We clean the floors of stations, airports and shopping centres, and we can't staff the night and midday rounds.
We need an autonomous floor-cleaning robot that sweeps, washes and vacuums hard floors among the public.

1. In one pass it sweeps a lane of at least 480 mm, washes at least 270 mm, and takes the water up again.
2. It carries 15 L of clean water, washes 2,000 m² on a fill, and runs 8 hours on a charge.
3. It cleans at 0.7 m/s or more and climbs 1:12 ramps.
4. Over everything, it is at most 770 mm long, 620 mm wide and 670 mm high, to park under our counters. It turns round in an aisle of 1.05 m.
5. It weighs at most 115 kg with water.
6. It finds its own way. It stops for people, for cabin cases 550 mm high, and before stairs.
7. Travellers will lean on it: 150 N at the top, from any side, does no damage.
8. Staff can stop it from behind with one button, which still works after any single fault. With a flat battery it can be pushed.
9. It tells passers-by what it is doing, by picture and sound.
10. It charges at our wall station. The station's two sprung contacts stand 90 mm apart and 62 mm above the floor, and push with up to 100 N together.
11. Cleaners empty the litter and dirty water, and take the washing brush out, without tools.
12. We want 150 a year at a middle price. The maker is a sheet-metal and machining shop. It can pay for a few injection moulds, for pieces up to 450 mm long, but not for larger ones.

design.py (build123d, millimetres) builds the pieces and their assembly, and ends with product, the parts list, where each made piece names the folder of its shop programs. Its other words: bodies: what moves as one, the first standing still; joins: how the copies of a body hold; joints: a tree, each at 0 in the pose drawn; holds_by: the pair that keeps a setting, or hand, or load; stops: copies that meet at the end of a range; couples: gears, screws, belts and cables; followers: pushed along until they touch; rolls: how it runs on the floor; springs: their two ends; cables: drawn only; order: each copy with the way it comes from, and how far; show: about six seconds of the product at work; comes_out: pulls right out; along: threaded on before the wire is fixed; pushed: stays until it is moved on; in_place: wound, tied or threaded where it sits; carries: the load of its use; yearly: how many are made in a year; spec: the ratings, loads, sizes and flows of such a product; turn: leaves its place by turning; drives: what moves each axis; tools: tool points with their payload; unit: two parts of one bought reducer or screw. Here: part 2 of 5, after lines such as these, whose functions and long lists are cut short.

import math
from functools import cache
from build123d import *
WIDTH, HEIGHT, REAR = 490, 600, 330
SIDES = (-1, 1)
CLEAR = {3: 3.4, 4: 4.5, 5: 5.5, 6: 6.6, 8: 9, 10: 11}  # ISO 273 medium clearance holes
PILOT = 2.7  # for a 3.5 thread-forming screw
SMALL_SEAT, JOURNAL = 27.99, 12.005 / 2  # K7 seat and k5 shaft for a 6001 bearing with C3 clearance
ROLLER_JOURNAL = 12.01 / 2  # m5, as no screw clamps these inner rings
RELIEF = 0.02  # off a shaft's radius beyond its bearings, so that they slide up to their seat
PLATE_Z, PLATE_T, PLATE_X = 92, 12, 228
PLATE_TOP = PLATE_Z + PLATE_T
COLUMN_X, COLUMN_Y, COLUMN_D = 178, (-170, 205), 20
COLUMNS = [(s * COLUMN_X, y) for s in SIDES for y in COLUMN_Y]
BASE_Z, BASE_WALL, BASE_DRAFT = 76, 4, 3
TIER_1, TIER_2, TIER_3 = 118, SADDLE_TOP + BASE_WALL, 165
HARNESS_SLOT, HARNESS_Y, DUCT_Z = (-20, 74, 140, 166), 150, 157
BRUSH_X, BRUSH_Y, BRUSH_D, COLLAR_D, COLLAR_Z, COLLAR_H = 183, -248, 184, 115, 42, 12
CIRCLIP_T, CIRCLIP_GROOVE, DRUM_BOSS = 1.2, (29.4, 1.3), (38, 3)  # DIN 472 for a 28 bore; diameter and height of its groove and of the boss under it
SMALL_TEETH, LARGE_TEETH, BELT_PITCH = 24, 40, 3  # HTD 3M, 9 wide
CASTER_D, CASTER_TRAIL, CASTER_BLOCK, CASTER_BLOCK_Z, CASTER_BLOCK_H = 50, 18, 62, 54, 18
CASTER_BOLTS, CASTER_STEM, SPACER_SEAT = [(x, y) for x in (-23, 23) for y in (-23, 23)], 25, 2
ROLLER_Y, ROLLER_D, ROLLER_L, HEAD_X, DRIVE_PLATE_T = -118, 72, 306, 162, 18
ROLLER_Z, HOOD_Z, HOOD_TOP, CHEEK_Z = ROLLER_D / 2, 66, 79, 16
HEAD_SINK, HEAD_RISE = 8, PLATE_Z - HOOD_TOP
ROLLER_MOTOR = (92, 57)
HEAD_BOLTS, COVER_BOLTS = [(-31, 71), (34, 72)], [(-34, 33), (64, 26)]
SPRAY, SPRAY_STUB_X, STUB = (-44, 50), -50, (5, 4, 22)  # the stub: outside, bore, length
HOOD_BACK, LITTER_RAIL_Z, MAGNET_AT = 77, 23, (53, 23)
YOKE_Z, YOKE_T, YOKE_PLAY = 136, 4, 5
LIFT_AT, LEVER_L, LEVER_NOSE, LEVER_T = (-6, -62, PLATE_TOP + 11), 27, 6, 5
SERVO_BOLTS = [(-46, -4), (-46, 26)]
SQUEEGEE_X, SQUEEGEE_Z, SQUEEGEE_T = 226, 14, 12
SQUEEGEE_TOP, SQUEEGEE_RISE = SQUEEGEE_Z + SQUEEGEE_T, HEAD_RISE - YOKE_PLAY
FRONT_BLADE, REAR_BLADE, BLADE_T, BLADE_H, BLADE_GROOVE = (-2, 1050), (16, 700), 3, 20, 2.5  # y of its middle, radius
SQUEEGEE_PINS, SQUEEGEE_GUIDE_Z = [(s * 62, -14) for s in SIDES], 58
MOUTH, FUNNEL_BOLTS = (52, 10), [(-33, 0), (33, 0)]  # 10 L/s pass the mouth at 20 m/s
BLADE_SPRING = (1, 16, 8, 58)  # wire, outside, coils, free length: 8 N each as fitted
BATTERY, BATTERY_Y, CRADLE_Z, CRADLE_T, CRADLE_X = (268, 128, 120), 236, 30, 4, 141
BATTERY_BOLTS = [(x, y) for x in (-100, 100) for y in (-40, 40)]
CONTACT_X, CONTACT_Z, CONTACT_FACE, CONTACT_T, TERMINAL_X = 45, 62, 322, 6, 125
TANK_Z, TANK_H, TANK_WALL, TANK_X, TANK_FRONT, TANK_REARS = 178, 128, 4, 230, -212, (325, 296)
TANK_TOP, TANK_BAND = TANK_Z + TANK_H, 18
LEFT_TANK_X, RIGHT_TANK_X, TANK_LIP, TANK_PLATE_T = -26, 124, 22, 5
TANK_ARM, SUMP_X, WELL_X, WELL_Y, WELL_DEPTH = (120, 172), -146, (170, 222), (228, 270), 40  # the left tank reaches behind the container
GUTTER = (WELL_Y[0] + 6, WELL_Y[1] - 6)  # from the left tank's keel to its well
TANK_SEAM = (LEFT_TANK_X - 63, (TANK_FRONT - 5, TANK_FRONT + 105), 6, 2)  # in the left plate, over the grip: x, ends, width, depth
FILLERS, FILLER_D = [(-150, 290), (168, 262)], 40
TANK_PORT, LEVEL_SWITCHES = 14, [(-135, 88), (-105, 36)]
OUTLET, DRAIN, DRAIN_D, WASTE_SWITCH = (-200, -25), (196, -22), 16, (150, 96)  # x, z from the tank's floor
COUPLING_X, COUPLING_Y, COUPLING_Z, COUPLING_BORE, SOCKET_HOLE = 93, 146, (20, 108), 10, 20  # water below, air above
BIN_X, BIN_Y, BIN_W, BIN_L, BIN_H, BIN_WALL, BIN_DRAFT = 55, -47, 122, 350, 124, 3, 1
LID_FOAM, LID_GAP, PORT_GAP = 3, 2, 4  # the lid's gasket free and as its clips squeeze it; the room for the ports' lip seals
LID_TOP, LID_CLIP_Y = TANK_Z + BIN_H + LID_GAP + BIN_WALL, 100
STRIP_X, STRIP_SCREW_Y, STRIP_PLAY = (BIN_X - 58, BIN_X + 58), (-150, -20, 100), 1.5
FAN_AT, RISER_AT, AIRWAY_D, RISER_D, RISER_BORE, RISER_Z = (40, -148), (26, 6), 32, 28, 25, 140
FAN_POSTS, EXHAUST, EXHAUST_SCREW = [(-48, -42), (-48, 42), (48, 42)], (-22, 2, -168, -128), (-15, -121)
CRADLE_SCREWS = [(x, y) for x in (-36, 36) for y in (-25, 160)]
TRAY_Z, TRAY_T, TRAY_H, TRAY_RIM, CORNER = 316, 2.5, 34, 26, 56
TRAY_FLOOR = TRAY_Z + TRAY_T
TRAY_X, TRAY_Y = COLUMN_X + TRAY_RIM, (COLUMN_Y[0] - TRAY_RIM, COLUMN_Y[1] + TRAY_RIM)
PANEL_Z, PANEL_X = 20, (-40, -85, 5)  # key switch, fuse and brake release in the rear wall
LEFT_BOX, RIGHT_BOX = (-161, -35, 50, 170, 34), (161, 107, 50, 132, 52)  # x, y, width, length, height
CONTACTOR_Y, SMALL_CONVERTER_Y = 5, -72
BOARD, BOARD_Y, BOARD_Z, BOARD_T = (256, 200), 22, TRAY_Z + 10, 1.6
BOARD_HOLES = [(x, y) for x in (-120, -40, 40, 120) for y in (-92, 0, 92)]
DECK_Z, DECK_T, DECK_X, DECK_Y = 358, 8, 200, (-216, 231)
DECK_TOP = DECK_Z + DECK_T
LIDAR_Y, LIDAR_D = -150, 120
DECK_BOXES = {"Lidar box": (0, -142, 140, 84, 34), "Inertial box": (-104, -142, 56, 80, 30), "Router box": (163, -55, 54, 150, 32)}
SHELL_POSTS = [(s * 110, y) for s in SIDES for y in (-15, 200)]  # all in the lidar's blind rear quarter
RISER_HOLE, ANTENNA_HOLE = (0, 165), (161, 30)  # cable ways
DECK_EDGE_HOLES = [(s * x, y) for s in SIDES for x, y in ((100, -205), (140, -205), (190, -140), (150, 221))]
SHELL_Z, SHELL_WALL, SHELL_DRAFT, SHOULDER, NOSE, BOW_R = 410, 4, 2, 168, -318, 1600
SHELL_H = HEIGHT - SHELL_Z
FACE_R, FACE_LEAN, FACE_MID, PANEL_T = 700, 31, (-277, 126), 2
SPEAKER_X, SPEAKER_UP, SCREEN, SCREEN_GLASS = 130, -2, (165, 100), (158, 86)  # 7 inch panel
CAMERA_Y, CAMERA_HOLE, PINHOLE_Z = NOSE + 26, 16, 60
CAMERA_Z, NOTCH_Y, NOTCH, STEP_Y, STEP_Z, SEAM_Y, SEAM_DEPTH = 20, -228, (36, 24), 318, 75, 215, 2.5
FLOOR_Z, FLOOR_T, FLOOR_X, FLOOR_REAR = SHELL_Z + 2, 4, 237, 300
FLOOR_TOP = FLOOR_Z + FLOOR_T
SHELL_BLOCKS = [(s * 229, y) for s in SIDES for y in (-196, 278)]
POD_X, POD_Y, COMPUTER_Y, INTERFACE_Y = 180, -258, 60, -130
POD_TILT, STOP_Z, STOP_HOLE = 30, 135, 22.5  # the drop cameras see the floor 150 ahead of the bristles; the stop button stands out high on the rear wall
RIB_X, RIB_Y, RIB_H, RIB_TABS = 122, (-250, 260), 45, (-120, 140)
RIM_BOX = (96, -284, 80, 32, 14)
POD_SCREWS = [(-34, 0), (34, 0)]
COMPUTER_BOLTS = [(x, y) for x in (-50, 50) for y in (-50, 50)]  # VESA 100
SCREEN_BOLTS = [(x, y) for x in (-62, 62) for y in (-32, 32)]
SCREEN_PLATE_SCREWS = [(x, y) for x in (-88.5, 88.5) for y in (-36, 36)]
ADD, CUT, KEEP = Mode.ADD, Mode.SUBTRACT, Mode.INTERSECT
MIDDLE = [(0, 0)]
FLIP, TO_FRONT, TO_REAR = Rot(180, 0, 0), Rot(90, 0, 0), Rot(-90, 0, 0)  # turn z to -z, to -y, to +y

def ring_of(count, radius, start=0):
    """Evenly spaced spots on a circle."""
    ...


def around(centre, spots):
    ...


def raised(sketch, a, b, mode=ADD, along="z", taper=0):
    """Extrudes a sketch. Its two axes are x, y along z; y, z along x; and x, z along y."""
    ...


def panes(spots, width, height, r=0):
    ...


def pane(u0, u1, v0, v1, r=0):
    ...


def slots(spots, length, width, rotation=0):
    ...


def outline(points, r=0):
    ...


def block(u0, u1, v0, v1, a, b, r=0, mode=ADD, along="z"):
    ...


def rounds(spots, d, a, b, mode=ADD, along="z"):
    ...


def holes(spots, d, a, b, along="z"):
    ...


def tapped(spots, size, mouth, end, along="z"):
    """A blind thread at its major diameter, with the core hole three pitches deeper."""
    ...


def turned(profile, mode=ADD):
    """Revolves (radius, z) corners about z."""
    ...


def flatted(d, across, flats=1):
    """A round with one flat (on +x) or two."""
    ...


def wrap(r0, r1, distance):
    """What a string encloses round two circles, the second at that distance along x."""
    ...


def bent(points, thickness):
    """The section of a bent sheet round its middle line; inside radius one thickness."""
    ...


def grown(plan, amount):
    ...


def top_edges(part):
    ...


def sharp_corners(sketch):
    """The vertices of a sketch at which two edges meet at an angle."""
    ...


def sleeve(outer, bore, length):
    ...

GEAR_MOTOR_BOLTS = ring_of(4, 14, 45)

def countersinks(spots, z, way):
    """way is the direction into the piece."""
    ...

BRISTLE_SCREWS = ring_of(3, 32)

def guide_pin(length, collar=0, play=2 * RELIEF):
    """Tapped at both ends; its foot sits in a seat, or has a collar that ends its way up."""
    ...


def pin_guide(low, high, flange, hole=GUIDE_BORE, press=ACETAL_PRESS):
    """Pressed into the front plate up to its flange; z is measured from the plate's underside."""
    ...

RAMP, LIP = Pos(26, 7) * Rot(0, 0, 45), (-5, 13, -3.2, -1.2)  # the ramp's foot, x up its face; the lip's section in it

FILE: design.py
def make_litter_lip():
    """Drawn flat: x runs up the ramp."""
    with BuildPart() as part:
        block(LIP[0], LIP[1], 1 - HEAD_X, HEAD_X - 1, 0, LIP[3] - LIP[2])
    return part.part


JET_D, SPRAY_ENDS, SPRAY_HOLES = 0.4, (-HEAD_X - 8, HEAD_X + 4), [(x, 0) for x in range(-132, 133, 44)]  # 300 mL/min need 0.4 bar; the pump doses in pulses at that flow


def make_spray_bar():
    with BuildPart() as part:
        rounds(MIDDLE, 8, *SPRAY_ENDS, along="x")
        holes(MIDDLE, 6, *SPRAY_ENDS, "x")
        holes(SPRAY_HOLES, JET_D, -5, 0)
        holes([(SPRAY_STUB_X, 0)], STUB[0], 0, 5)
    return part.part


def make_spray_stub():
    return sleeve(*STUB)


def cheek_outline(rear, r):
    """Its nose is sloped, so that a sill lifts the head. Drawn flat: x runs along the robot, y is up."""
    top = HOOD_TOP - 0.5
    return outline([(-56, 32), (-32, CHEEK_Z), *rear, (rear[-1][0], top), (-38, top), (-44, 64), (-56, 56)], r)


def make_drive_plate():
    """Carries the roller's hub and motor."""
    with BuildPart() as part:
        raised(cheek_outline([(70, CHEEK_Z), (94, 35.5), (114, 35.5)], 9), 0, DRIVE_PLATE_T)
        block(ROLLER_MOTOR[0] - 22, 140, ROLLER_MOTOR[1] - 23, 100, 0, 7, r=22, mode=CUT)
        holes([SPRAY], 8.1, 0, 4)
        holes([MAGNET_AT], 10.1, 0, 3)
        holes([(0, ROLLER_Z)], SMALL_SEAT, 0, 16)
        with Locations((0, ROLLER_Z)):
            Cone(SMALL_SEAT / 2 + 0.5, SMALL_SEAT / 2, 0.5, align=(Align.CENTER, Align.CENTER, Align.MIN), mode=CUT)
        holes([(0, ROLLER_Z)], 23, 0, DRIVE_PLATE_T)
        holes([ROLLER_MOTOR], 18.2, 0, DRIVE_PLATE_T)
        holes(around(ROLLER_MOTOR, GEAR_MOTOR_BOLTS), CLEAR[3], 0, DRIVE_PLATE_T)
        countersinks(around(ROLLER_MOTOR, GEAR_MOTOR_BOLTS), DRIVE_PLATE_T, -1)
        holes(HEAD_BOLTS, CLEAR[5], 0, DRIVE_PLATE_T)
        holes(HEAD_BOLTS, 9.5, DRIVE_PLATE_T - 6, DRIVE_PLATE_T)
        holes(COVER_BOLTS, 4, 0, DRIVE_PLATE_T)
    return part.part


ROLLER_BELT = math.hypot(ROLLER_MOTOR[0], ROLLER_MOTOR[1] - ROLLER_Z)
ROLLER_BELT_AT = Pos(0, ROLLER_Z) * Rot(0, 0, math.degrees(math.atan2(ROLLER_MOTOR[1] - ROLLER_Z, ROLLER_MOTOR[0])))


def make_belt_cover():
    with BuildPart() as part:
        raised(ROLLER_BELT_AT * wrap(25, 18, ROLLER_BELT), 0, 19)
        for x, y in COVER_BOLTS:
            raised(outline([(x - 5, y - 5), (x + 14, y - 5), (x + 14, y + 16), (x - 5, y + 16)] if x > 0 else [(x - 5, y - 5), (x + 14, y - 5), (x + 14, y + 5), (x - 5, y + 5)], 3), 0, 4)
        raised(ROLLER_BELT_AT * wrap(23, 16, ROLLER_BELT), 0, 17, CUT)
        holes(COVER_BOLTS, CLEAR[4], 0, 4)
    return part.part


def make_roller_hub():
    """Its cone finds the roller; its disc flings water off before the bearings. z = 0 is its shoulder at them."""
    with BuildPart() as part:
        turned([(0, -39), (3, -39), (8, -31), (8, -3), (16, -3), (16, -1), (8, -1), (8, 0), (ROLLER_JOURNAL, 0), (ROLLER_JOURNAL, 16), (6 - RELIEF, 16.5), (6 - RELIEF, 32.5), (5.5, 33), (0, 33)])
        raised(panes([(-8.5, 0), (8.5, 0)], 4, 20), -39, -8, CUT)
        block(5, 7, -7, 7, 17, 33, mode=CUT)
    return part.part


def make_idler_plate():
    with BuildPart() as part:
        raised(cheek_outline([(31, CHEEK_Z), (51, 36), (84, 36), (43, 70)], 1), 0, 3)  # leaves the litter tray's end free
        holes([SPRAY], 8.4, 0, 3)
        holes([(0, ROLLER_Z)], CLEAR[6], 0, 3)
        holes(HEAD_BOLTS, CLEAR[5], 0, 3)
    return part.part


def make_idler_pin():
    """Slides out of the bearing, which stays in the roller; its foot covers the roller's end."""
    with BuildPart() as part:
        turned([(0, 0), (15.5, 0), (16, 0.5), (16, 8), (8, 8), (8, 10), (5.98, 10), (5.98, 18), (4.5, 20), (0, 20)])
        tapped(MIDDLE, 6, 0, 11)
    return part.part


# Squeegee


def bow(blade, ahead, behind):
    """A band along a blade, from so far before its middle line to so far behind it."""
    y, radius = blade
    with BuildSketch() as sketch:
        with Locations((0, y - radius)):
            Circle(radius + behind)
            Circle(radius - ahead, mode=CUT)
        add(pane(-SQUEEGEE_X, SQUEEGEE_X, -100, 100), mode=KEEP)
    return sketch.sketch


def mouth_plan():
    return panes(MIDDLE, *MOUTH, 4)


def make_squeegee_body():
    """Roofs the channel between the blades, which narrows from the mouth to nothing at each end."""
    with BuildPart() as part:
        with BuildSketch():
            add(bow(REAR_BLADE, 60, 5))
            add(bow(FRONT_BLADE, 60, -5), mode=CUT)
            add(slots(around((0, 6), SQUEEGEE_PINS), 32, 20, 90))
            offset(amount=4.5)
            offset(amount=-4.5)  # rounds the inside corners
        extrude(amount=SQUEEGEE_T)
        for blade in (FRONT_BLADE, REAR_BLADE):
            raised(bow(blade, BLADE_GROOVE / 2, BLADE_GROOVE / 2), 0, BLADE_H - SQUEEGEE_Z, CUT)
        raised(Pos(*RISER_AT) * mouth_plan(), 0, SQUEEGEE_T, CUT)
        holes(around(RISER_AT, FUNNEL_BOLTS), 4, 0, SQUEEGEE_T)
        holes(SQUEEGEE_PINS, CLEAR[5], 0, SQUEEGEE_T)
        holes(SQUEEGEE_PINS, 10, 0, 3)
    return part.part


BLADE_NOTCHES, BLADE_NOTCH = range(-198, 199, 44), (6, 5)  # along the front blade: the air enters through them at 33 m/s


def blade_angle(blade):
    """Half the angle that it spans."""
    return math.degrees(math.asin((SQUEEGEE_X - 1) / blade[1]))


def bowed_blade(blade, notches=()):
    """A rubber strip, squeezed into its groove. Origin: the centre of its bow."""
    radius, half = blade[1], blade_angle(blade)
    with BuildPart() as part:
        revolve(Rot(0, 0, -half) * (Plane.YZ * pane(radius - BLADE_T / 2, radius + BLADE_T / 2, 0, BLADE_H)), Axis.Z, 2 * half)
        for along in notches:
            raised(Rot(0, 0, math.degrees(along / radius)) * panes([(0, radius)], BLADE_NOTCH[0], 2 * BLADE_T), 0, BLADE_NOTCH[1], CUT)
    return part.part


def make_front_blade():
    return bowed_blade(FRONT_BLADE, BLADE_NOTCHES)


def make_squeegee_blade():
    return bowed_blade(REAR_BLADE)


def make_squeegee_funnel():
    """Leads from the mouth to the suction hose; it is bedded in sealant."""
    with BuildPart() as part:
        block(-38, 38, -7.5, 7, 0, 3, r=5)
        for wall, mode in ((1.5, ADD), (0, CUT)):
            neck = RISER_BORE + 2 * wall
            loft([Plane.XY.offset(3) * grown(mouth_plan(), wall), Plane.XY.offset(17) * panes(MIDDLE, neck, neck, neck / 2 - 0.5)], mode=mode)
        rounds(MIDDLE, RISER_D + 1, 17, 18.5)
        rounds(MIDDLE, RISER_D, 18.5, 32)
        holes(MIDDLE, RISER_BORE, 17, 32)
        raised(mouth_plan(), 0, 3, CUT)
        holes(FUNNEL_BOLTS, CLEAR[4], 0, 3)
    return part.part


def make_squeegee_pin():
    return guide_pin(YOKE_Z + YOKE_T + YOKE_PLAY - SQUEEGEE_TOP, collar=SQUEEGEE_GUIDE_Z - SQUEEGEE_RISE - SQUEEGEE_TOP)


def make_squeegee_guide():
    return pin_guide(SQUEEGEE_GUIDE_Z - PLATE_Z, YOKE_Z - HEAD_SINK - 2 - PLATE_Z, -3)


def make_blade_spring():
    wire, outside, _, _ = BLADE_SPRING
    return sleeve(outside, outside - 2 * wire, SQUEEGEE_GUIDE_Z - SQUEEGEE_TOP)


def make_riser():
    return sleeve(RISER_D, RISER_BORE, TANK_Z - PORT_GAP - RISER_Z)


# Tanks, container and fan


def tank_plan(inner):
    """Round corners outside, tighter ones toward the container."""
    outer = math.copysign(TANK_X, inner)
    with BuildSketch() as sketch:
        add(pane(inner, outer, TANK_FRONT, TANK_REARS[inner > 0]))
        if inner < 0:
            add(pane(inner, *TANK_ARM, TANK_REARS[0]))
        fillet([v for v in sketch.vertices() if abs(v.X - outer) < 1], 35)
        fillet(sharp_corners(sketch), 12)
    return sketch.sketch


def tank_sumps(inner):
    """Plan and depth of what hangs under a tank: the well that it drains from, and the left tank's keel, which rests on the base."""
    side = math.copysign(1, inner)
    well = (pane(side * WELL_X[0], side * WELL_X[1], *WELL_Y, 10), WELL_DEPTH)
    front, rear, wall, (arm_x, arm_y) = TANK_FRONT + 8, TANK_REARS[0] - 8, inner - 8, TANK_ARM
    keel = [(SUMP_X, front), (wall, front), (wall, arm_y + 8), (arm_x - 8, arm_y + 8), (arm_x - 8, rear), (SUMP_X, rear), (SUMP_X, GUTTER[1]), (-DRAIN[0], GUTTER[1]), (-DRAIN[0], GUTTER[0]), (SUMP_X, GUTTER[0])]
    return [well, (outline(keel, 10), TANK_Z - TIER_3)] if inner < 0 else [well]


def grip_plan():
    """The recess in the left tank's front corner, with the round rib that the hand takes."""
    with BuildSketch() as sketch:
        add(pane(LEFT_TANK_X - 66, LEFT_TANK_X + 30, TANK_FRONT - 30, TANK_FRONT + 40))
        with Locations((LEFT_TANK_X - 32, TANK_FRONT + 36)):
            Circle(15, mode=CUT)
        fillet(sharp_corners(sketch), 5)
    return sketch.sketch


def tank_columns(inner):
    return [(x, y) for x, y in COLUMNS if x * inner > 0]


@cache
def tank_form(inner, inset):
    """A tank as one solid, so far inside its skin, with a step under its top. The columns pass through it in moulded tubes; the rear one is oval, for the shrinkage."""
    with BuildPart() as form:
        step, body, top = TANK_H - TANK_BAND - 0.2 * inset, grown(tank_plan(inner), -inset), grown(tank_plan(inner), -inset - 1.2)
        if inner > 0:
            top = Pos(-1.2, 0) * top  # the inner wall stays flat for the couplings
        loft([Plane.XY.offset(z) * plan for z, plan in ((inset, body), (step, body), (step + 3, top), (TANK_H - inset, top))], ruled=True)
        for end in (0, -1):
            fillet(form.faces().sort_by(Axis.Z)[end].edges(), 7 - inset)
        for plan, depth in tank_sumps(inner):
            with BuildPart() as sump:
                raised(grown(plan, -inset), inset - depth, TANK_LIP / 2)
                fillet(sump.faces().sort_by(Axis.Z)[0].edges(), 5 - inset)
        if inset:  # the wall keeps its thickness where it turns down into a sump
            floor = form.faces().filter_by(Plane.XY).filter_by_position(Axis.Z, inset - 0.1, inset + 0.1)
            fillet([edge for face in floor for wire in face.inner_wires() for edge in wire.edges()], 1.2 * inset)
        if inset and inner < 0:
            x, z, ease = -WELL_X[0] - inset, TIER_3 - TANK_Z + inset, 0.75 * inset
            raised(outline([(x - 1, z - ease - 1), (x + ease + 1, z + 1), (x - 1, z + 1)]), GUTTER[0] + inset, GUTTER[1] - inset, along="y")
        (front, rear), bore = tank_columns(inner), COLUMN_D + 1.5 + 2 * inset
        holes([front], bore, 0, TANK_H)
        with BuildSketch() as slot, Locations(rear):
            SlotCenterToCenter(6, bore, rotation=90)
        raised(slot.sketch, 0, TANK_H, CUT)
        if inner < 0:
            with BuildPart(mode=CUT) as grip:
                raised(grown(grip_plan(), inset), TANK_LIP - inset, TANK_H)
                fillet(grip.faces().sort_by(Axis.Z)[0].edges(), 3 + inset)
    return form.part


def tank_ports(inner):
    """(place, diameter) of the holes in a tank's walls; z points out of the tank."""
    side = math.copysign(1, inner)
    drain = (Pos(side * DRAIN[0], WELL_Y[1], DRAIN[1]) * TO_REAR, DRAIN_D)
    if inner < 0:
        return [drain, (Pos(OUTLET[0], WELL_Y[0], OUTLET[1]) * TO_FRONT, TANK_PORT), *((Pos(inner, y, z) * Rot(0, 90, 0), TANK_PORT) for y, z in LEVEL_SWITCHES)]
    return [drain, (Pos(WASTE_SWITCH[0], TANK_REARS[1], WASTE_SWITCH[1]) * TO_REAR, TANK_PORT), *((Pos(inner, COUPLING_Y, z) * Rot(0, -90, 0), COUPLING_BORE) for z in COUPLING_Z)]


def tank(inner):
    with BuildPart() as part:
        add(tank_form(inner, 0))
        add(tank_form(inner, TANK_WALL), mode=CUT)
        holes([FILLERS[inner > 0]], FILLER_D, TANK_H - TANK_WALL - 1, TANK_H)
        for place, d in tank_ports(inner):
            with Locations(place):
                Cylinder(d / 2, 2 * TANK_WALL + 1, mode=CUT)
    return part.part


def make_left_tank():
    return tank(LEFT_TANK_X)  # 15 L of clean water


def make_right_tank():
    return tank(RIGHT_TANK_X)  # with the container, 8 L of dirty water up to its level switch


def tank_plate(inner):
    """Spreads the collars' force over a tank's top."""
    side = math.copysign(1, inner)
    x0, x1 = sorted((inner + side * 3, side * (TANK_X - 12)))
    with BuildPart() as part:
        block(x0, x1, TANK_FRONT + 5, COLUMN_Y[1] + 24, 0, TANK_PLATE_T, r=26)
        chamfer(top_edges(part), 3)
        holes(tank_columns(inner), COLUMN_D + 1, 0, TANK_PLATE_T)
        raised(panes([((x0 + x1) / 2, y) for y in (-80, 20, 120)], x1 - x0 - 50, 70, 10), 0, TANK_PLATE_T, CUT)
        if inner < 0:
            x, ends, width, depth = TANK_SEAM
            block(x - width / 2, x + width / 2, *ends, TANK_PLATE_T - depth, TANK_PLATE_T, mode=CUT)
    return part.part


def make_left_tank_plate():
    return tank_plate(LEFT_TANK_X)


def make_right_tank_plate():
    return tank_plate(RIGHT_TANK_X)


def make_tank_collar():
    """Foam, squeezed by the tray from 7 to 5: it holds a tank down however that has shrunk."""
    return sleeve(38, COLUMN_D + 0.4, 7)


def make_filler():
    with BuildPart() as part:
        block(-36, 36, -26, 26, 0, 14, r=8)
        chamfer(top_edges(part), 1.5)
        block(-30, 30, -23, 23, 6, 14, r=6, mode=CUT)
        holes(MIDDLE, FILLER_D, 0, 6)
    return part.part


def bin_plan(z, inset=0):
    """The container's outline at a height."""
    more = z * math.tan(math.radians(BIN_DRAFT)) - inset
    return panes(MIDDLE, BIN_W + 2 * more, BIN_L + 2 * more, 10 + more)


BIN_PORTS = around((-BIN_X, -BIN_Y), [FAN_AT, RISER_AT])
SEPARATOR, STANDPIPE = (50, 44, 110), (32, 28, 107)  # outside, bore, length; rising water meets level switch, float, standpipe and fan in that order


def bin_wall(z, half):
    """Where a wall stands at a height."""
    return half + z * math.tan(math.radians(BIN_DRAFT))


def container_outside():
    with BuildPart() as part:
        raised(bin_plan(0), 0, BIN_H, taper=-BIN_DRAFT)
        fillet(part.faces().sort_by(Axis.Z)[0].edges(), BIN_WALL + 3)  # rides up on the gaskets
        raised(bin_plan(BIN_H, -2), BIN_H - 3, BIN_H)
        block(-40, 40, -BIN_L / 2 - 22, -BIN_L / 2, BIN_H - 3, BIN_H, r=7)  # pull tab
        raised(pane(-32, 32, -BIN_L / 2 - 21.5, -BIN_L / 2 - 18.5), BIN_H - 3, BIN_H - 11, taper=2)  # the fingers hook behind it
        for x in (-41, 41):
            loft([Plane.XY.offset(z) * pane(x - half, x + half, -BIN_L / 2 - out, -BIN_L / 2 + 1) for z, half, out in ((12, 0.6, 2.5), (BIN_H - 3, 1.6, 5))])  # ribs
        loft([Plane.XY.offset(z) * pane(BIN_W / 2 - 1, BIN_W / 2 + out, -140 - half, -140 + half) for z, half, out in ((7, 0.8, 4.5), (BIN_H, 1.9, 5.6))])  # meets the cradle if it is put in back to front
    return part.part


def container_room():
    """What the core forms: the room, less the two spigots for the pipes."""
    with BuildPart() as part:
        raised(bin_plan(BIN_WALL, BIN_WALL), BIN_WALL, BIN_H, taper=-BIN_DRAFT)
        fillet(part.faces().sort_by(Axis.Z)[0].edges(), 3)
        for at, (_, bore, _), way in zip(BIN_PORTS, (SEPARATOR, STANDPIPE), (AIRWAY_D - 2, RISER_BORE - 1)):
            holes([at], bore - 0.1, BIN_WALL, BIN_WALL + 3)
            rounds([at], bore - 4, BIN_WALL, BIN_WALL + 3)
            rounds([at], way, 0, BIN_WALL)
    return part.part


def make_container():
    with BuildPart() as part:
        add(container_outside())
        add(container_room(), mode=CUT)
        holes([(COUPLING_X - BIN_X, z) for z in COUPLING_Z], SOCKET_HOLE, BIN_L / 2 - 4, BIN_L / 2 + 3, "y")
    return part.part


def make_lid_gasket():
    with BuildPart() as part:
        raised(bin_plan(BIN_H, -2), 0, LID_FOAM)
        raised(bin_plan(BIN_H, BIN_WALL), 0, LID_FOAM, CUT)
    return part.part


def lid_outside():
    with BuildPart() as part:
        raised(bin_plan(BIN_H, -2), 0, 3)
        raised(panes([(BIN_PORTS[0][0], 30)], 50, 250, 12), 3, 6, taper=10)
        with BuildSketch() as boss:
            with Locations(BIN_PORTS[0]):
                Circle(34)
        raised(boss.sketch, 3, 8, taper=10)
    return part.part


def lid_room():
    """Cores the lid's boss and ridge out from below."""
    with BuildPart() as part:
        raised(panes([(BIN_PORTS[0][0], 30)], 45, 245, 9.5), 0, 3, taper=10)
        with BuildSketch() as boss:
            with Locations(BIN_PORTS[0]):
                Circle(31.5)
        raised(boss.sketch, 0, 5, taper=10)
    return part.part


def lid_lip():
    with BuildPart() as part:
        raised(bin_plan(BIN_H, BIN_WALL + 0.4), 0, -7, taper=3)
        raised(bin_plan(BIN_H, BIN_WALL + 2.9), 0, -7, CUT, taper=-3)
    return part.part


def make_container_lid():
    with BuildPart() as part:
        add(lid_outside())
        add(lid_room(), mode=CUT)
        add(lid_lip())
    return part.part


def make_separator_column():
    return sleeve(*SEPARATOR)


def make_standpipe():
    return sleeve(*STANDPIPE)


def make_deflector():
    """Turns the dirty spray to the rear, away from the fan's intake. z = 0 is the standpipe's rim."""
    outside, bore, _ = STANDPIPE
    with BuildPart() as part:
        block(-23, 23, -20, 24, 0, 14, r=6)
        block(-21, 21, -18, 30, 1.5, 12.5, r=4, mode=CUT)
        rounds(MIDDLE, outside + 4, -8, 0)
        holes(MIDDLE, outside + 0.2, -8, 0)
        holes(MIDDLE, bore, 0, 1.5)
    return part.part


def make_hold_down_strip():
    """Under the tray, clear of the lid: it only keeps the container from tipping as it is drawn. z = 0 is its underside."""
    high = TRAY_Z - LID_TOP - STRIP_PLAY
    with BuildPart() as part:
        raised(outline([(-186, high), (-186, 5), (-160, 0), (120, 0), (120, high)]), -5, 5, along="x")
        holes([(0, y) for y in STRIP_SCREW_Y], PILOT, 0, high)
    return part.part


def make_container_cradle():
    """Guides the container, and holds the riser and the seal round its end. Origin: under the container's middle."""
    high, half, back = TANK_Z - TIER_3, BIN_W / 2, BIN_L / 2
    riser = [BIN_PORTS[1]]
    with BuildPart() as part:
        block(-half - 5, half + 5, -46, back + 5, 0, 4, r=4)
        block(-26, 26, 85, 150, 0, 4, r=10, mode=CUT)
        for s in SIDES:
            block(s * (half - 14), s * (half + 5), -42, back, 0, high)
            block(s * (half + 0.6), s * (half + 5), -42, back, high, high + 12)
        block(-half - 5, 20, back + 0.25, back + 5, 0, high + 12)
        rounds(riser, 46, 0, high - PORT_GAP)
        holes(riser, 50, high - PORT_GAP, high)
        holes(riser, RISER_D + 0.2, 0, high)
        holes(CRADLE_SCREWS, CLEAR[4], 0, 4)
    return part.part


FAN_BOLTS, FAN_INLET_T = ring_of(3, 32, 30), TANK_Z - PORT_GAP - TIER_3 - 5


def make_fan_spacer():
    """Passes through the base, so that the screw clamps metal only."""
    return sleeve(10, 6, TIER_3 - PLATE_TOP)


def make_fan_frame():
    with BuildPart() as part:
        block(-55, 55, -50, 50, 0, 8, r=5)
        block(-42, 42, -42, 42, 5, 8, r=6, mode=CUT)
        holes(MIDDLE, AIRWAY_D + 2, 0, 8)
        holes(FAN_POSTS, CLEAR[5], 0, 8)
        holes(FAN_POSTS, 9.5, 5, 8)
        holes(FAN_BOLTS, CLEAR[4], 0, 8)
    return part.part

def make_fan_inlet():
    with BuildPart() as part:
        block(-41.7, 41.7, -41.7, 41.7, 0, FAN_INLET_T + 2, r=6)
        block(-38, 38, -38, 38, FAN_INLET_T, FAN_INLET_T + 2, r=4, mode=CUT)
        holes(MIDDLE, AIRWAY_D, 0, FAN_INLET_T)
        raised(panes([(x, 0) for x in (-8, 0, 8)], 1.5, AIRWAY_D + 2), 0, 3)  # finger guard
        holes(FAN_BOLTS, CLEAR[4], 0, FAN_INLET_T)
    return part.part


def make_exhaust_duct():
    """Takes the fan's damp air down through the front plate, away from the motors. z = 0 is the top of the plate."""
    (x0, x1, y0, y1), top = EXHAUST, TIER_3 - BASE_WALL - 1.5 - PLATE_TOP
    with BuildPart() as part:
        block(x0, x1, y0, y1, 1 - PLATE_T, top, r=3)
        block(x0 + 4, x1 + 8, y0 + 2, y1 - 2, top - 17, top)
        raised(panes([(EXHAUST_SCREW[0], y1 + 4)], 12, 18, 3), 0, 4)
        block(x0 + 2, x1 - 2, y0 + 2, y1 - 2, 1 - PLATE_T, top - 2, r=1.5, mode=CUT)
        block(x0 + 4, x1 + 8, y0 + 4, y1 - 4, top - 15, top - 2, mode=CUT)
        holes([FAN_AT], 74.6, top - 17, top)
        holes([EXHAUST_SCREW], CLEAR[4], 0, 4)
    return part.part


# Equipment tray and sensor deck


def box_screws(width, length):
    return [(s * (width / 2 - 5), k * (length / 2 - 5)) for s in SIDES for k in SIDES]


TRAY_BOX_SCREWS = [p for x, y, width, length, _ in (LEFT_BOX, RIGHT_BOX) for p in around((x, y), box_screws(width, length))]
STRIP_SCREWS = [(x, y) for x in STRIP_X for y in STRIP_SCREW_Y]
POWER_SCREWS = [(x, y + k * reach) for x, y, reach in ((LEFT_BOX[0], CONTACTOR_Y, 20), (LEFT_BOX[0], SMALL_CONVERTER_Y, 20), (*RIGHT_BOX[:2], 40)) for k in SIDES]


def make_tray():
    t, (front, rear), wall = TRAY_T, TRAY_Y, COLUMN_X - CORNER / 2 - 1
    first, last = COLUMN_Y[0] + CORNER / 2 + 1, COLUMN_Y[1] - CORNER / 2 - 1
    with BuildPart() as part:
        block(-TRAY_X + 2 * t, TRAY_X - 2 * t, front + 2 * t, rear - 2 * t, 0, t, r=16)
        raised(bent([(-TRAY_X + t / 2, TRAY_H), (-TRAY_X + t / 2, t / 2), (TRAY_X - t / 2, t / 2), (TRAY_X - t / 2, TRAY_H)], t), first, last, along="y")
        raised(bent([(front + t / 2, TRAY_H), (front + t / 2, t / 2), (rear - t / 2, t / 2), (rear - t / 2, TRAY_H)], t), -wall, wall, along="x")
        holes(COLUMNS, CLEAR[10], 0, t)
        holes(around((0, BOARD_Y), BOARD_HOLES), 4.2, 0, t)
        holes(TRAY_BOX_SCREWS + STRIP_SCREWS, 4, 0, t)
        holes(POWER_SCREWS, CLEAR[4], 0, t)
        block(*HARNESS_SLOT, 0, t, r=8, mode=CUT)
        raised(panes([(0, PANEL_Z)], 40, 18, 2), front, front + t, CUT, "y")  # service sockets
        holes([(s * 27, PANEL_Z) for s in SIDES], CLEAR[3], front, front + t, "y")
        raised(panes([(s * 128, 16) for s in SIDES], 12, 8, 1), front, front + t, CUT, "y")
        holes([(s * 114, 16) for s in SIDES], 5, front, front + t, "y")
        holes([(x, PANEL_Z) for x in PANEL_X], 16.3, rear - t, rear, "y")
        raised(panes([(first + 22, 20)], 22, 12, 1), -TRAY_X, TRAY_X, CUT, "x")  # vents
        raised(panes([(y, 22) for y in range(60, 160, 16)], 5, 14, 2), -TRAY_X, TRAY_X, CUT, "x")
    return part.part


def make_harness_guard():
    """Snaps into the tray's slot and keeps the cables off its edge; they are tied to the slots in its skirt."""
    x0, x1, y0, y1 = HARNESS_SLOT
    middle = (x0 + x1) / 2
    with BuildPart() as part:
        block(x0 - 3, x1 + 3, y0 - 3, y1 + 3, TRAY_T, TRAY_T + 2, r=11)
        raised(grown(pane(*HARNESS_SLOT, 8), -0.3), -14, TRAY_T)
        for y, out in ((y0 + 0.3, -1), (y1 - 0.3, 1)):
            raised(outline([(y, -0.2), (y + 0.9 * out, -0.2), (y, -4)]), middle - 15, middle + 15, along="x")  # barbs
        raised(grown(pane(*HARNESS_SLOT, 8), -2), -14, TRAY_T + 2, CUT)
        raised(panes([(x, -9) for x in range(x0 + 13, x1 - 8, 10)], 3, 5), y0, y0 + 3, CUT, "y")
    return part.part


def corner_plan(inset):
    """Its round corner points to +x, +y."""
    with BuildSketch() as sketch:
        Rectangle(CORNER - 2 * inset, CORNER - 2 * inset)
        fillet(sketch.vertices().group_by(Axis.X)[-1].sort_by(Axis.Y)[-1], 22 - inset)
        fillet([v for v in sketch.vertices() if min(v.X, v.Y) < -CORNER / 2 + inset + 0.1], 5 - inset)
    return sketch.sketch


def corner_room():
    """What the core forms: the hollow round the boss."""
    high = TRAY_H - TRAY_T - 3
    with BuildPart() as part:
        raised(corner_plan(3), 0, high, taper=1)
        turned([(0, 0), (12, 0), (12.5, high), (0, high)], CUT)
    return part.part


def make_tray_corner():
    """A moulding that closes a corner of the tray."""
    half, high = CORNER / 2, TRAY_H - TRAY_T
    with BuildPart() as part:
        raised(corner_plan(0), 0, high, taper=1)
        add(corner_room(), mode=CUT)
        turned([(0, 0), (9.1, 0), (9.4, high), (0, high)], CUT)
        for u, v, width, length in ((half, -8, 2.6, 1.5), (-8, half, 1.5, 2.6)):
            raised(panes([(u, v)], width, length), 8, high, CUT, taper=-0.6)
    return part.part


def make_deck_boss():
    """Stands on the tray's floor inside a corner, and holds that corner down."""
    step, high = TRAY_H - TRAY_T, DECK_Z - TRAY_FLOOR
    with BuildPart() as part:
        turned([(5.5, 0), (8.5, 0), (9, 0.5), (9, step), (16.5, step), (17, step + 0.5), (17, high), (5.5, high)])
    return part.part


def hollow_box(width, length, high):
    """A box, open at z = 0, with a screw boss in each corner."""
    with BuildPart() as part:
        block(-width / 2, width / 2, -length / 2, length / 2, 0, high, r=5)
        chamfer(top_edges(part), 1)
        block(-width / 2 + 2.5, width / 2 - 2.5, -length / 2 + 2.5, length / 2 - 2.5, 0, high - 2.5, r=2.5, mode=CUT)
        rounds(box_screws(width, length), 8.5, 0, high - 2)
        holes(box_screws(width, length), PILOT, 0, min(14, high - 3))
    return part.part


def make_left_box():
    """Covers the contactor and the 12 V converter."""
    _, _, width, length, high = LEFT_BOX
    with BuildPart() as part:
        add(hollow_box(width, length, high))
        raised(panes([(x, y) for x in (-12, 0, 12) for y in (-52, 0, 52)], 6, 44, 2.5), high - 3, high, CUT)
        raised(panes([(-37, 10), (40, 10)], 44, 26, 4), width / 2 - 3, width / 2, CUT, "x")
    return part.part


def make_right_box():
    """Covers the 24 V converter; the dish on its pillars holds the antenna above the deck."""
    _, _, width, length, high = RIGHT_BOX
    with BuildPart() as part:
        add(hollow_box(width, length, high))
        raised(panes([(x, y) for x in (-18, 18) for y in (-54, -18, 18, 54)], 7, 9, 1.5), high - 1, high + 14)
        block(-width / 2, width / 2, -length / 2, length / 2, high + 14, high + 26, r=2)
        block(-width / 2 + 4, width / 2 - 4, -length / 2 + 4, length / 2 - 4, high + 17, high + 26, r=2, mode=CUT)
        raised(panes([(0, y) for y in (-36, 0, 36)], 22, 24, 3), high - 3, high, CUT)
        raised(panes([(0, 12)], 70, 30, 4), -width / 2, -width / 2 + 3, CUT, "x")
    return part.part


def deck_box(name):
    """Hangs under the deck; drawn upside down, its cable window toward -y."""
    _, _, width, length, high = DECK_BOXES[name]
    with BuildPart() as part:
        add(hollow_box(width, length, high))
        raised(panes([(0, 12)], 26, 18, 4), -length / 2, -length / 2 + 3, CUT, "y")
        raised(panes([(x, 6) for x in (-width / 4, width / 4)], 5, 8, 1), length / 2 - 3, length / 2, CUT, "y")
        raised(panes([(0, high - 14)], length / 3, 4, 1), width / 2 - 1, width / 2, CUT, "x")
    return part.part


def make_lidar_box():
    _, _, _, length, high = DECK_BOXES["Lidar box"]
    with BuildPart() as part:
        add(deck_box("Lidar box"))
        block(-24, 24, length / 2 - 16, length / 2, 11, high, mode=CUT)  # comes down over the service sockets
    return part.part


def make_inertial_box():
    return deck_box("Inertial box")


def make_router_box():
    return deck_box("Router box")


def make_main_board():
    with BuildPart() as part:
        raised(panes(MIDDLE, *BOARD, 3), 0, BOARD_T)
        holes(BOARD_HOLES, 3.2, 0, BOARD_T)
    return part.part


LIDAR_BOLTS = ring_of(4, 38, 45)
DECK_BOX_SCREWS = [p for x, y, width, length, _ in DECK_BOXES.values() for p in around((x, y), box_screws(width, length))]
MODULE_SCREWS = [(x, y + k * 16) for x, y, *_ in list(DECK_BOXES.values())[1:] for k in SIDES]


def make_deck():
    x, y, width, length, _ = RIGHT_BOX
    with BuildPart() as part:
        block(-DECK_X, DECK_X, *DECK_Y, 0, DECK_T, r=30)
        raised(panes([(x, y)], width + 4, length + 4, 5), 0, DECK_T, CUT)
        raised(panes([(LEFT_BOX[0] + 4, y) for y in (-85, 15)], 34, 70, 8), 0, DECK_T, CUT)  # vents over the left box
        raised(panes([(-60, 110)], 60, 14, 6), 0, DECK_T, CUT)
        block(0, 120, 74, 117, 0, DECK_T, r=6, mode=CUT)  # over the main board's fuses
        holes([(0, LIDAR_Y)], 24, 0, DECK_T)
        holes([RISER_HOLE], 34, 0, DECK_T)
        holes([ANTENNA_HOLE], 10, 0, DECK_T)
        holes(COLUMNS, CLEAR[10], 0, DECK_T)
        holes(SHELL_POSTS, CLEAR[8], 0, DECK_T)
        holes(around((0, LIDAR_Y), LIDAR_BOLTS) + MODULE_SCREWS, CLEAR[4], 0, DECK_T)
        holes(DECK_BOX_SCREWS, 4, 0, DECK_T)
        holes(DECK_EDGE_HOLES, CLEAR[4], 0, DECK_T)
        raised(panes([(s * DECK_X, y) for s in SIDES for y in (-85, 5)], 14, 12, 2), 0, DECK_T, CUT)
    return part.part


def make_shell_post():
    length = FLOOR_Z - DECK_TOP
    with BuildPart() as part:
        turned([(0, 0), (13.5, 0), (14, 0.5), (14, 5), (11, 8), (11, length - 0.5), (10.5, length), (0, length)])
        tapped(MIDDLE, 8, 0, 15)
        tapped(MIDDLE, 8, length, length - 15)
        holes([(0, length / 2)], 4, -11, 11, "x")  # holds it while its screw is tightened
    return part.part


# Shell

LEAN = math.radians(FACE_LEAN)
FACE = Plane((0, *FACE_MID), x_dir=(1, 0, 0), z_dir=(0, -math.cos(LEAN), math.sin(LEAN)))  # touches the face at its middle
SPEAKERS = [(s * SPEAKER_X, SPEAKER_UP) for s in SIDES]
SHELL_TERRACES = (  # half width, front, rear, front corner, rear corner, face radius, top, brow radius, edge radius
    (WIDTH / 2, NOSE, REAR, 62, 18, FACE_R - 11, SHOULDER, 22, 8),
    (WIDTH / 2 - 13, NOSE + 7, REAR - 14, 56, 22, FACE_R, SHELL_H, 16, 9),
)


def shell_plan(half, front, back, corner, rear_corner=0):
    """Straight sides and a bowed front."""
    with BuildSketch() as sketch:
        with Locations((0, NOSE + BOW_R)):
            Circle(BOW_R - (front - NOSE))
        add(pane(-half, half, NOSE - 50, back), mode=KEEP)
        fillet([v for v in sketch.vertices() if v.Y < 0], corner)
        if rear_corner:
            fillet([v for v in sketch.vertices() if v.Y > back - 1], rear_corner)
    return sketch.sketch


def shell_side(radius, top, brow):
    """From the side: the curved face, the brow and the flat top."""
    with BuildSketch() as sketch:
        with Locations((FACE_MID[0] + FACE_R * math.cos(LEAN), FACE_MID[1] - FACE_R * math.sin(LEAN))):
            Circle(radius)
        add(pane(-400, 400, -40, top), mode=KEEP)
        fillet([v for v in sketch.vertices() if v.X < 0 and v.Y > top - 1], brow)
    return sketch.sketch


@cache
def shell_form(inset, below=0):
    """The shell as one solid, so far inside its skin: a hood on a wider body. The face cuts each in a U."""
    less = inset - below * math.tan(math.radians(SHELL_DRAFT))
    with BuildPart() as form:
        for half, front, back, corner, rear_corner, radius, top, brow, edge in SHELL_TERRACES:
            with BuildPart() as terrace:
                raised(shell_plan(half - less, front + less, back - less, corner - less, rear_corner - less), -below, SHELL_H + 10, taper=SHELL_DRAFT)
                raised(shell_side(radius - inset, top - inset, brow - inset), -WIDTH, WIDTH, KEEP, "x")
                upper = [e for face in terrace.faces() if face.normal_at().Z > 0.2 for e in face.edges()]
                fillet([e for e in upper if sum(e.is_same(other) for other in upper) == 1], edge - inset)
    return form.part


SEAM_X = WIDTH / 2 - STEP_Z * math.tan(math.radians(SHELL_DRAFT)) - SEAM_DEPTH  # the floor of the seam in each side
SEAM_SAW, SEAM_W = 100, 3
STOP_SEAT = Pos(0, REAR - STOP_Z * math.tan(math.radians(SHELL_DRAFT)), STOP_Z) * Rot(SHELL_DRAFT - 90, 0, 0)  # z points out of the rear wall


def face_windows():
    with BuildSketch() as sketch:
        RectangleRounded(SCREEN[0] + 5, SCREEN[1] + 5, 6)
        with Locations(*SPEAKERS):
            Circle(21)
    return sketch.sketch


def make_shell():
    with BuildPart() as part:
        add(shell_form(0))
        add(shell_form(SHELL_WALL, 10), mode=CUT)
        block(-WIDTH, WIDTH, STEP_Y, REAR + 1, 0, STEP_Z, mode=CUT)
        raised(panes([(NOTCH_Y, 0)], NOTCH[0], 2 * NOTCH[1], 4), -WIDTH, WIDTH, CUT, "x")
        with BuildSketch() as seams:
            with Locations(*[(s * (SEAM_X + SEAM_SAW / 2), SEAM_Y + 100) for s in SIDES]):
                SlotCenterToCenter(200, SEAM_SAW, rotation=90)
        raised(seams.sketch, STEP_Z - SEAM_W, STEP_Z, CUT)
        holes([(0, CAMERA_Z)], CAMERA_HOLE, NOSE, NOSE + 18, "y")
        holes([(0, PINHOLE_Z)], 3, NOSE, NOSE + 24, "y")
        with Locations(STOP_SEAT):
            Cylinder(STOP_HOLE / 2, 4 * SHELL_WALL, mode=CUT)
        extrude(FACE.offset(2) * face_windows(), amount=-12, mode=CUT)
    return part.part


def face_layer(inner, outer):
    """All that lies between two depths of the curved face, in the face's own frame."""
    with BuildPart() as part:
        with BuildSketch() as sketch:
            with Locations((0, -FACE_R)):
                Circle(FACE_R + outer)
                Circle(FACE_R + inner, mode=CUT)
            add(pane(-90, 90, -60, 20), mode=KEEP)
        raised(sketch.sketch, -WIDTH / 2, WIDTH / 2, along="x")
    return part.part


def panel_outline():
    with BuildSketch() as sketch:
        with BuildLine():
            Polyline((-215, 46), (-215, 68), (215, 68), (215, 46))
            for s in SIDES:
                ThreePointArc((s * 215, 46), (s * 213.5, 22), (s * 208, -2))
                ThreePointArc((s * 208, -2), (s * 198, -23), (s * 180, -38))
            ThreePointArc((180, -38), (0, -63), (-180, -38))
        make_face()
        fillet([v for v in sketch.vertices() if v.Y > 67], 6)
        RectangleRounded(*SCREEN_GLASS, 3, mode=CUT)
        for speaker in SPEAKERS:
            with Locations(*around(speaker, [p for k in range(1, 5) for p in ring_of(6 * k, 4.4 * k)] + MIDDLE)):
                Circle(1.3, mode=CUT)
    return sketch.sketch


def make_face_panel():
    with BuildPart() as part:
        raised(panel_outline(), -10, 10)
        add(face_layer(0, PANEL_T), mode=KEEP)
    return part.part


SCREEN_BACK, SPEAKER_BACK, SCREEN_PLATE_T = -16, -13, 2.5


def make_face_frame():
    """Bonded inside the face; the screen and both speakers go in from behind."""
    with BuildPart() as part:
        block(-94, 94, -56, 56, SCREEN_BACK, 0, r=8)
        block(-SPEAKER_X - 32, SPEAKER_X + 32, SPEAKER_UP - 26, SPEAKER_UP + 26, SPEAKER_BACK, 0, r=20)
        add(face_layer(-40, -SHELL_WALL - 0.1), mode=KEEP)
        raised(panes(MIDDLE, SCREEN[0] + 1, SCREEN[1] + 1, 2), SCREEN_BACK, 0, CUT)
        holes(SCREEN_PLATE_SCREWS, 2.2, SCREEN_BACK, 0)
        holes(SPEAKERS, 38, SPEAKER_BACK, 0)
        holes([(x + k * 25, y) for x, y in SPEAKERS for k in SIDES], 2.2, SPEAKER_BACK, 0)
    return part.part


def make_screen_plate():
    """Carries the screen."""
    with BuildPart() as part:
        block(-94, 94, -42, 42, 0, SCREEN_PLATE_T, r=5)
        block(-50, 50, -25, 25, 0, SCREEN_PLATE_T, r=8, mode=CUT)
        holes(SCREEN_BOLTS + SCREEN_PLATE_SCREWS, CLEAR[3], 0, SCREEN_PLATE_T)
    return part.part


def make_camera_bezel():
    with BuildPart() as part:
        turned([(5, -4), (7.5, -4), (7.9, -3.6), (7.9, 0), (9.5, 0), (9.5, 0.6), (8.7, 1.4), (6.5, 1.4), (5, -0.1)])
    return part.part


def make_shell_block():
    """Bonded to a side wall; the origin is the mouth of its screw hole."""
    lean = math.tan(math.radians(SHELL_DRAFT))
    wall = WIDTH / 2 - SHELL_WALL - 0.1 - (FLOOR_TOP - SHELL_Z) * lean - SHELL_BLOCKS[-1][0]
    with BuildPart() as part:
        raised(outline([(-7, 0), (wall, 0), (wall - 40 * lean, 40), (wall - 5, 40), (-7, 16)]), -12, 12, along="y")
        holes(MIDDLE, PILOT + 0.5, 0, 15)
    return part.part


PODS = [(s * POD_X, POD_Y) for s in SIDES]
CAMERA_SCREWS = [(s * 20, CAMERA_Y) for s in SIDES]
INTERFACE_SCREWS = [(s * 30, INTERFACE_Y) for s in SIDES]
RIM_BOX_SCREWS = around(RIM_BOX[:2], box_screws(*RIM_BOX[2:4]))
POD_EYE = Pos(0, -2.5, 9) * Rot(-POD_TILT, 0, 0)  # the camera's face in its pod; z is its line of sight


def make_shell_floor():
    """Closes the shell from below; its upturned end is the rear panel."""
    t = FLOOR_T
    with BuildPart() as part:
        raised(shell_plan(FLOOR_X, NOSE + 7, FLOOR_REAR - 40, 55), 0, t)
        raised(bent([(FLOOR_REAR - 40, t / 2), (FLOOR_REAR - t / 2, t / 2), (FLOOR_REAR - t / 2, STEP_Z + 4)], t), -FLOOR_X, FLOOR_X, along="x")
        holes(SHELL_POSTS, CLEAR[8], 0, t)
        holes(SHELL_BLOCKS + around((0, COMPUTER_Y), COMPUTER_BOLTS) + CAMERA_SCREWS + INTERFACE_SCREWS, CLEAR[4], 0, t)
        holes([p for pod in PODS for p in around(pod, POD_SCREWS)], 4, 0, t)
        holes(RIM_BOX_SCREWS, CLEAR[4], 0, t)
        holes(around((0, 9), PODS), 26, 0, t)
        raised(panes([(s * RIB_X, y) for s in SIDES for y in RIB_TABS], t + 0.4, 30.4), 0, t, CUT)
        holes([RISER_HOLE], 34, 0, t)
        raised(panes([(s * x, COMPUTER_Y) for s in SIDES for x in (140, 155, 170)], 6, 90, 2.9), 0, t, CUT)  # air in
        raised(panes([(s * x, 48) for s in SIDES for x in range(80, 200, 15)], 6, 36, 2.9), FLOOR_REAR - t, FLOOR_REAR, CUT, "y")  # air out
    return part.part


def make_floor_rib():
    """Welded on the floor: it carries someone who leans on the shell's nose back to the posts. Drawn flat: x runs along the robot, y is up."""
    front, rear = RIB_Y
    with BuildPart() as part:
        raised(outline([(front, 0), (rear, 0), (rear, 15), (rear - 60, RIB_H), (front + 60, RIB_H), (front, 15)]), 0, FLOOR_T)
        for y in RIB_TABS:
            block(y - 15, y + 15, 1 - FLOOR_T, 0, 0, FLOOR_T)
    return part.part


def make_rim_box():
    """The block under the right front of the rim; it hangs above the lidar's beam. Drawn upside down."""
    return hollow_box(*RIM_BOX[2:])


def make_camera_pod():
    """The stepped boss under each front corner; a ranging camera looks ahead and down through it for stairs. Drawn upside down."""
    with BuildPart() as part:
        block(-42, 42, -24, 24, 0, 5, r=16)
        turned([(0, 5), (21, 5), (21, 9), (20, 10), (11, 10), (11, 14), (10, 15), (0, 15)])
        with Locations(POD_EYE):
            Cylinder(8.1, 20, align=(Align.CENTER, Align.CENTER, Align.MAX), mode=CUT)
            Cylinder(5.5, 24, mode=CUT)
        holes(POD_SCREWS, CLEAR[4], 0, 5)
    return part.part




@cache
def make_screw(standard):
    """Head above z = 0 (a countersunk one below, a set screw has none), shank toward -z."""
    kind, size = standard.split()
    d, length = map(float, size.lstrip("M").split("x"))
    r, tip = d / 2, min(0.12 * d, 0.6)
    shank = [(0, -length), (r - tip, -length), (r, -length + tip)]
    with BuildPart() as part:
        if kind == "ISO4762":
            head = {3: 5.5, 4: 7, 5: 8.5, 6: 10, 8: 13, 10: 16}[d] / 2
            turned([*shank, (r, 0), (head, 0), (head, 0.9 * d), (0.9 * head, d), (0, d)])
            top = d
        elif kind == "ISO7380":
            head, top = {3: 5.7, 4: 7.6, 5: 9.5, 6: 10.5}[d] / 2, 0.55 * d
            turned([*shank, (r, 0), (head, 0), (head, 0.15 * top), (0.8 * head, 0.65 * top), (0.48 * head, top), (0, top)])
        elif kind == "ISO4026":
            top = 0
            turned([*shank, (r, 0), (0, 0)])
        elif kind == "ISO10642":
            top = 0
            turned([*shank, (r, -0.62 * d), (1.12 * d, 0), (0, 0)])
        else:
            top = 0.83 * d
            turned([(0, -length), (0.1 * d, -length), (r, -length + 0.8 * d), (r, 0), (0.945 * d, 0), (0.945 * d, 0.48 * d), (0.64 * d, top), (0, top)])
        with BuildSketch(Plane.XY.offset(top)):
            RegularPolygon((0.4 if kind == "ISO4762" else 0.3) * d, 6, major_radius=False)
        extrude(amount=-0.4 * d, mode=CUT)
    return part.part


BEARINGS = {"6001": (12, 17.1, 28, 8), "6202": (15, 21.4, 35, 11)}  # bore, inner ring, outside, width


def make_bearing_ring(size, outer):
    bore, split, outside, width = BEARINGS[size]
    return sleeve(outside, split + 0.3, width) if outer else sleeve(split, bore, width)


def make_circlip():
    """DIN 472 28 x 1.2 as it sits in its groove: the back tapers toward two lugs with holes for the pliers."""
    r, back, lug, gap = CIRCLIP_GROOVE[0] / 2, 2.9, 4.8, 6
    with BuildPart() as part:
        rounds(MIDDLE, 2 * r, 0, CIRCLIP_T)
        holes([(0.7, 0)], 2 * (r - back + 0.7), 0, CIRCLIP_T)
        block(r - lug, r, -gap / 2 - 4, gap / 2 + 4, 0, CIRCLIP_T, r=1)
        rounds(MIDDLE, 2 * r, 0, CIRCLIP_T, KEEP)
        block(0, r, -gap / 2, gap / 2, 0, CIRCLIP_T, mode=CUT)
        holes([(r - 3, s * (gap / 2 + 2)) for s in SIDES], 2, 0, CIRCLIP_T)
    return part.part


def cased(width, length, high, spots, size, r=3):
    """A unit in a plain case on z = 0, with tapped holes in its underside."""
    with BuildPart() as part:
        raised(panes(MIDDLE, width, length, r), 0, high)
        chamfer(top_edges(part), 1)
        holes(spots, size, 0, min(2.5 * size, high - 1))
    return part.part


def finned(width, length, high, spots):
    with BuildPart() as part:
        add(cased(width, length, high, spots, 4))
        raised(panes([(x, 0) for x in range(6 - width // 2, width // 2 - 3, 7)], 3.5, length + 2), high - 7, high, CUT)
    return part.part


def make_battery():
    with BuildPart() as part:
        add(cased(*BATTERY, BATTERY_BOLTS, 6, r=8))
        block(48, 78, 98, 114, -BATTERY[1] / 2, -BATTERY[1] / 2 + 10, r=3, mode=CUT, along="y")  # its sealed socket lies sunk, so that the pack drops out past the axle
        raised(panes([(s * TERMINAL_X, CONTACT_Z - CRADLE_Z - CRADLE_T) for s in SIDES], 16, 14, 3), BATTERY[1] / 2, BATTERY[1] / 2 + 8, along="y")  # charging terminals
    return part.part


def make_cable_lug():
    """Its ring lies under z = 0, its barrel is bent away from it."""
    with BuildPart() as part:
        rounds(MIDDLE, 10, -1.5, 0)
        block(-2, 2, 0, 8.5, -1.5, 0)
        rounds([(0, 8.5)], 5, -8, 0)
        holes(MIDDLE, 5.3, -1.5, 0)
    return part.part


def make_caster_head():
    with BuildPart() as part:
        turned([(0, -4), (19, -4), (20, -3), (20, 0), (5, 0), (5, CASTER_STEM), (0, CASTER_STEM)])
        turned([(0, -9), (7, -9), (7, -7.7), (4, -7.7), (4, -4), (0, -4)])
    return part.part


def make_caster_fork():
    """Origin: on the swivel axis, at the floor."""
    r, top = CASTER_D / 2, CASTER_BLOCK_Z + 1.9
    with BuildPart() as part:
        rounds(MIDDLE, 39, top - 3.5, top)
        for s in SIDES:
            raised(outline([(-10, top - 2.5), (CASTER_TRAIL - 9, r - 8), (CASTER_TRAIL + 9, r - 8), (CASTER_TRAIL + 9, r + 6), (14, top - 2.5)], 2), s * 17.5, s * 20, along="x")
            rounds([(CASTER_TRAIL, r)], 11, s * 20, s * 23, along="x")
        block(-20, 20, -9, 13, top - 4.5, top - 2.5)
        rounds([(CASTER_TRAIL, r)], 8, -18, 18, along="x")
        holes(MIDDLE, 15, top - 5, top - 3.5)
        holes(MIDDLE, 8.1, top - 5, top)
    return part.part


def make_caster_wheel():
    r = CASTER_D / 2
    half = [(4.05, 17), (8, 17), (9, 14.5), (r - 7, 14.5), (r - 6, 17), (r - 2, 17), (r, 15), (r, 1.5), (r - 2.5, 1)]
    with BuildPart() as part:
        turned(half + [(x, -z) for x, z in half[::-1]])
    return part.part


def gear_motor(d, length):
    """z = 0 is its face; the shaft points to +z."""
    with BuildPart() as part:
        turned([(4.05, 2), (9, 2), (9, 0), (d / 2, 0), (d / 2, -27), (d / 2 - 1, -27), (d / 2 - 1, -29), (d / 2, -29), (d / 2, 2 - length), (d / 2 - 2, -length), (0, -length), (0, -20.1), (7.1, -20.1), (7.1, -11.9), (4.05, -11.9)])
        holes(GEAR_MOTOR_BOLTS, 3, 0, -11)
    return part.part


def make_motor_shaft():
    with BuildPart() as part:
        turned([(0, -20), (7, -20), (7, -12), (4, -12), (4, 25.5), (3.5, 26), (0, 26)])
        block(3, 5, -5, 5, 11, 26, mode=CUT)
    return part.part


def tip_radius(teeth):
    return teeth * BELT_PITCH / math.pi / 2 - 0.38


PULLEY_W = 13


def pulley(teeth, bore, screw, flange=0, hub=0):
    """A set screw between two teeth bears on the shaft's flat."""
    r = tip_radius(teeth)
    with BuildPart() as part:
        rounds(MIDDLE, 2 * r, 0, PULLEY_W)
        holes(ring_of(teeth, r - 0.3), 1.8, flange, PULLEY_W - flange)
        for z in (0, PULLEY_W - flange) if flange else ():
            rounds(MIDDLE, 2 * r + 4.5, z, z + flange)
        raised(flatted(bore + 0.04, bore - 0.96), 0, PULLEY_W, CUT)
        holes([(0, PULLEY_W / 2)], screw, 0, r + 1, "x")
        if hub:
            rounds(MIDDLE, 17, -hub, 0)
            holes(MIDDLE, bore + 0.04, -hub, 0)
    return part.part


def belt(distance):
    large, small = tip_radius(LARGE_TEETH), tip_radius(SMALL_TEETH)
    with BuildPart() as part:
        raised(wrap(large + 1.3, small + 1.3, distance), 2, 11)
        raised(wrap(large, small, distance), 2, 11, CUT)
    return part.part


def make_bristle_ring():
    """Three rows of tufts flare from the backing to the floor. They are drawn as the floor bends them, 3 short of their free height."""
    back = COLLAR_Z - 1
    tufts = []
    for count, root, tip, start in ((90, 50.5, BRUSH_D / 2, 0), (72, 46, 83, 1), (54, 41.5, 72, 3)):
        for k in range(count):
            reach = tip - 3 * (k % 3 == 1) - 1.5 * (k % 3 == 2)
            foot, top = Wire.make_rect(2.2, 2.2, Plane((reach - 1.1, 0, 0))), Wire.make_rect(3, 2.6, Plane((root, 0, back + 0.5)))
            tufts.append(Solid.make_loft([foot, top], ruled=True).rotate(Axis.Z, start + 360 * k / count))
    with BuildPart() as part:
        rounds(MIDDLE, 106, back, COLLAR_Z + 5)
        holes(MIDDLE, 52, back, COLLAR_Z + 5)
        holes(BRISTLE_SCREWS, 4, back, COLLAR_Z + 5)
        add(tufts)
    return part.part


def make_roller():
    """Its tufts are 75 across when free. They stand in rows that wind a quarter turn, and are drawn all round as the floor bends them, in steps."""
    half, rows, steps = ROLLER_L / 2, 16, 6
    with BuildPart() as part:
        rounds(MIDDLE, 40, -half, half)
        for k in range(steps):
            with BuildSketch(Plane.XY.offset(-half + 3 + k * (ROLLER_L - 6) / steps)):
                with PolarLocations(ROLLER_D / 4 + 9.5, rows, k * 90 / steps):
                    Rectangle(ROLLER_D / 2 - 19.1, 3)
            extrude(amount=(ROLLER_L - 6) / steps - 1)
        raised(flatted(16.2, 13.2, 2), half - 32, half, CUT)
        turned([(0, half - 4), (6.6, half - 4), (10.6, half), (0, half)], CUT)
        holes(MIDDLE, SMALL_SEAT, -half, -half + 9)
        holes(MIDDLE, 22, -half, -half + 12)
    return part.part


def make_magnet():
    with BuildPart() as part:
        rounds(MIDDLE, 10, 0, 3)
        chamfer(part.edges().filter_by(GeomType.CIRCLE), 0.15)
    return part.part


def make_thumb_screw():
    """M5 x 12."""
    with BuildPart() as part:
        turned([(0, -12), (1.9, -12), (2.5, -11.4), (2.5, 0), (4.5, 0), (4.5, 6), (6, 6), (6, 13), (5.5, 13.5), (0, 13.5)])
        holes(ring_of(12, 6.3), 1.4, 6, 13.5)
    return part.part


def make_spray_plug():
    with BuildPart() as part:
        turned([(0, -3), (4.5, -3), (4.5, 0), (3.2, 0), (3.2, 6), (2.6, 7), (0, 7)])
    return part.part


def make_lift_servo():
    """Origin: on the plate, under its shaft."""
    axis = [(0, LIFT_AT[2] - PLATE_TOP)]
    with BuildPart() as part:
        block(-40, 0, -10, 32, 0, 22, r=2)
        block(-52, -30, -10, 32, 0, 4, r=2)
        holes(SERVO_BOLTS, CLEAR[4], 0, 4)
        holes(axis, 12.1, -16, 0, "x")
        holes(axis, 16.2, -16, -11.9, "x")
    return part.part


def make_lift_shaft():
    """z = 0 is the servo's face."""
    with BuildPart() as part:
        turned([(0, -15.9), (8, -15.9), (8, -12), (6, -12), (6, 2), (0, 2)])
        raised(flatted(8, 6.5, 2), 2, 1.8 + LEVER_T)
        holes(MIDDLE, 4, -3, 1.8 + LEVER_T)
    return part.part
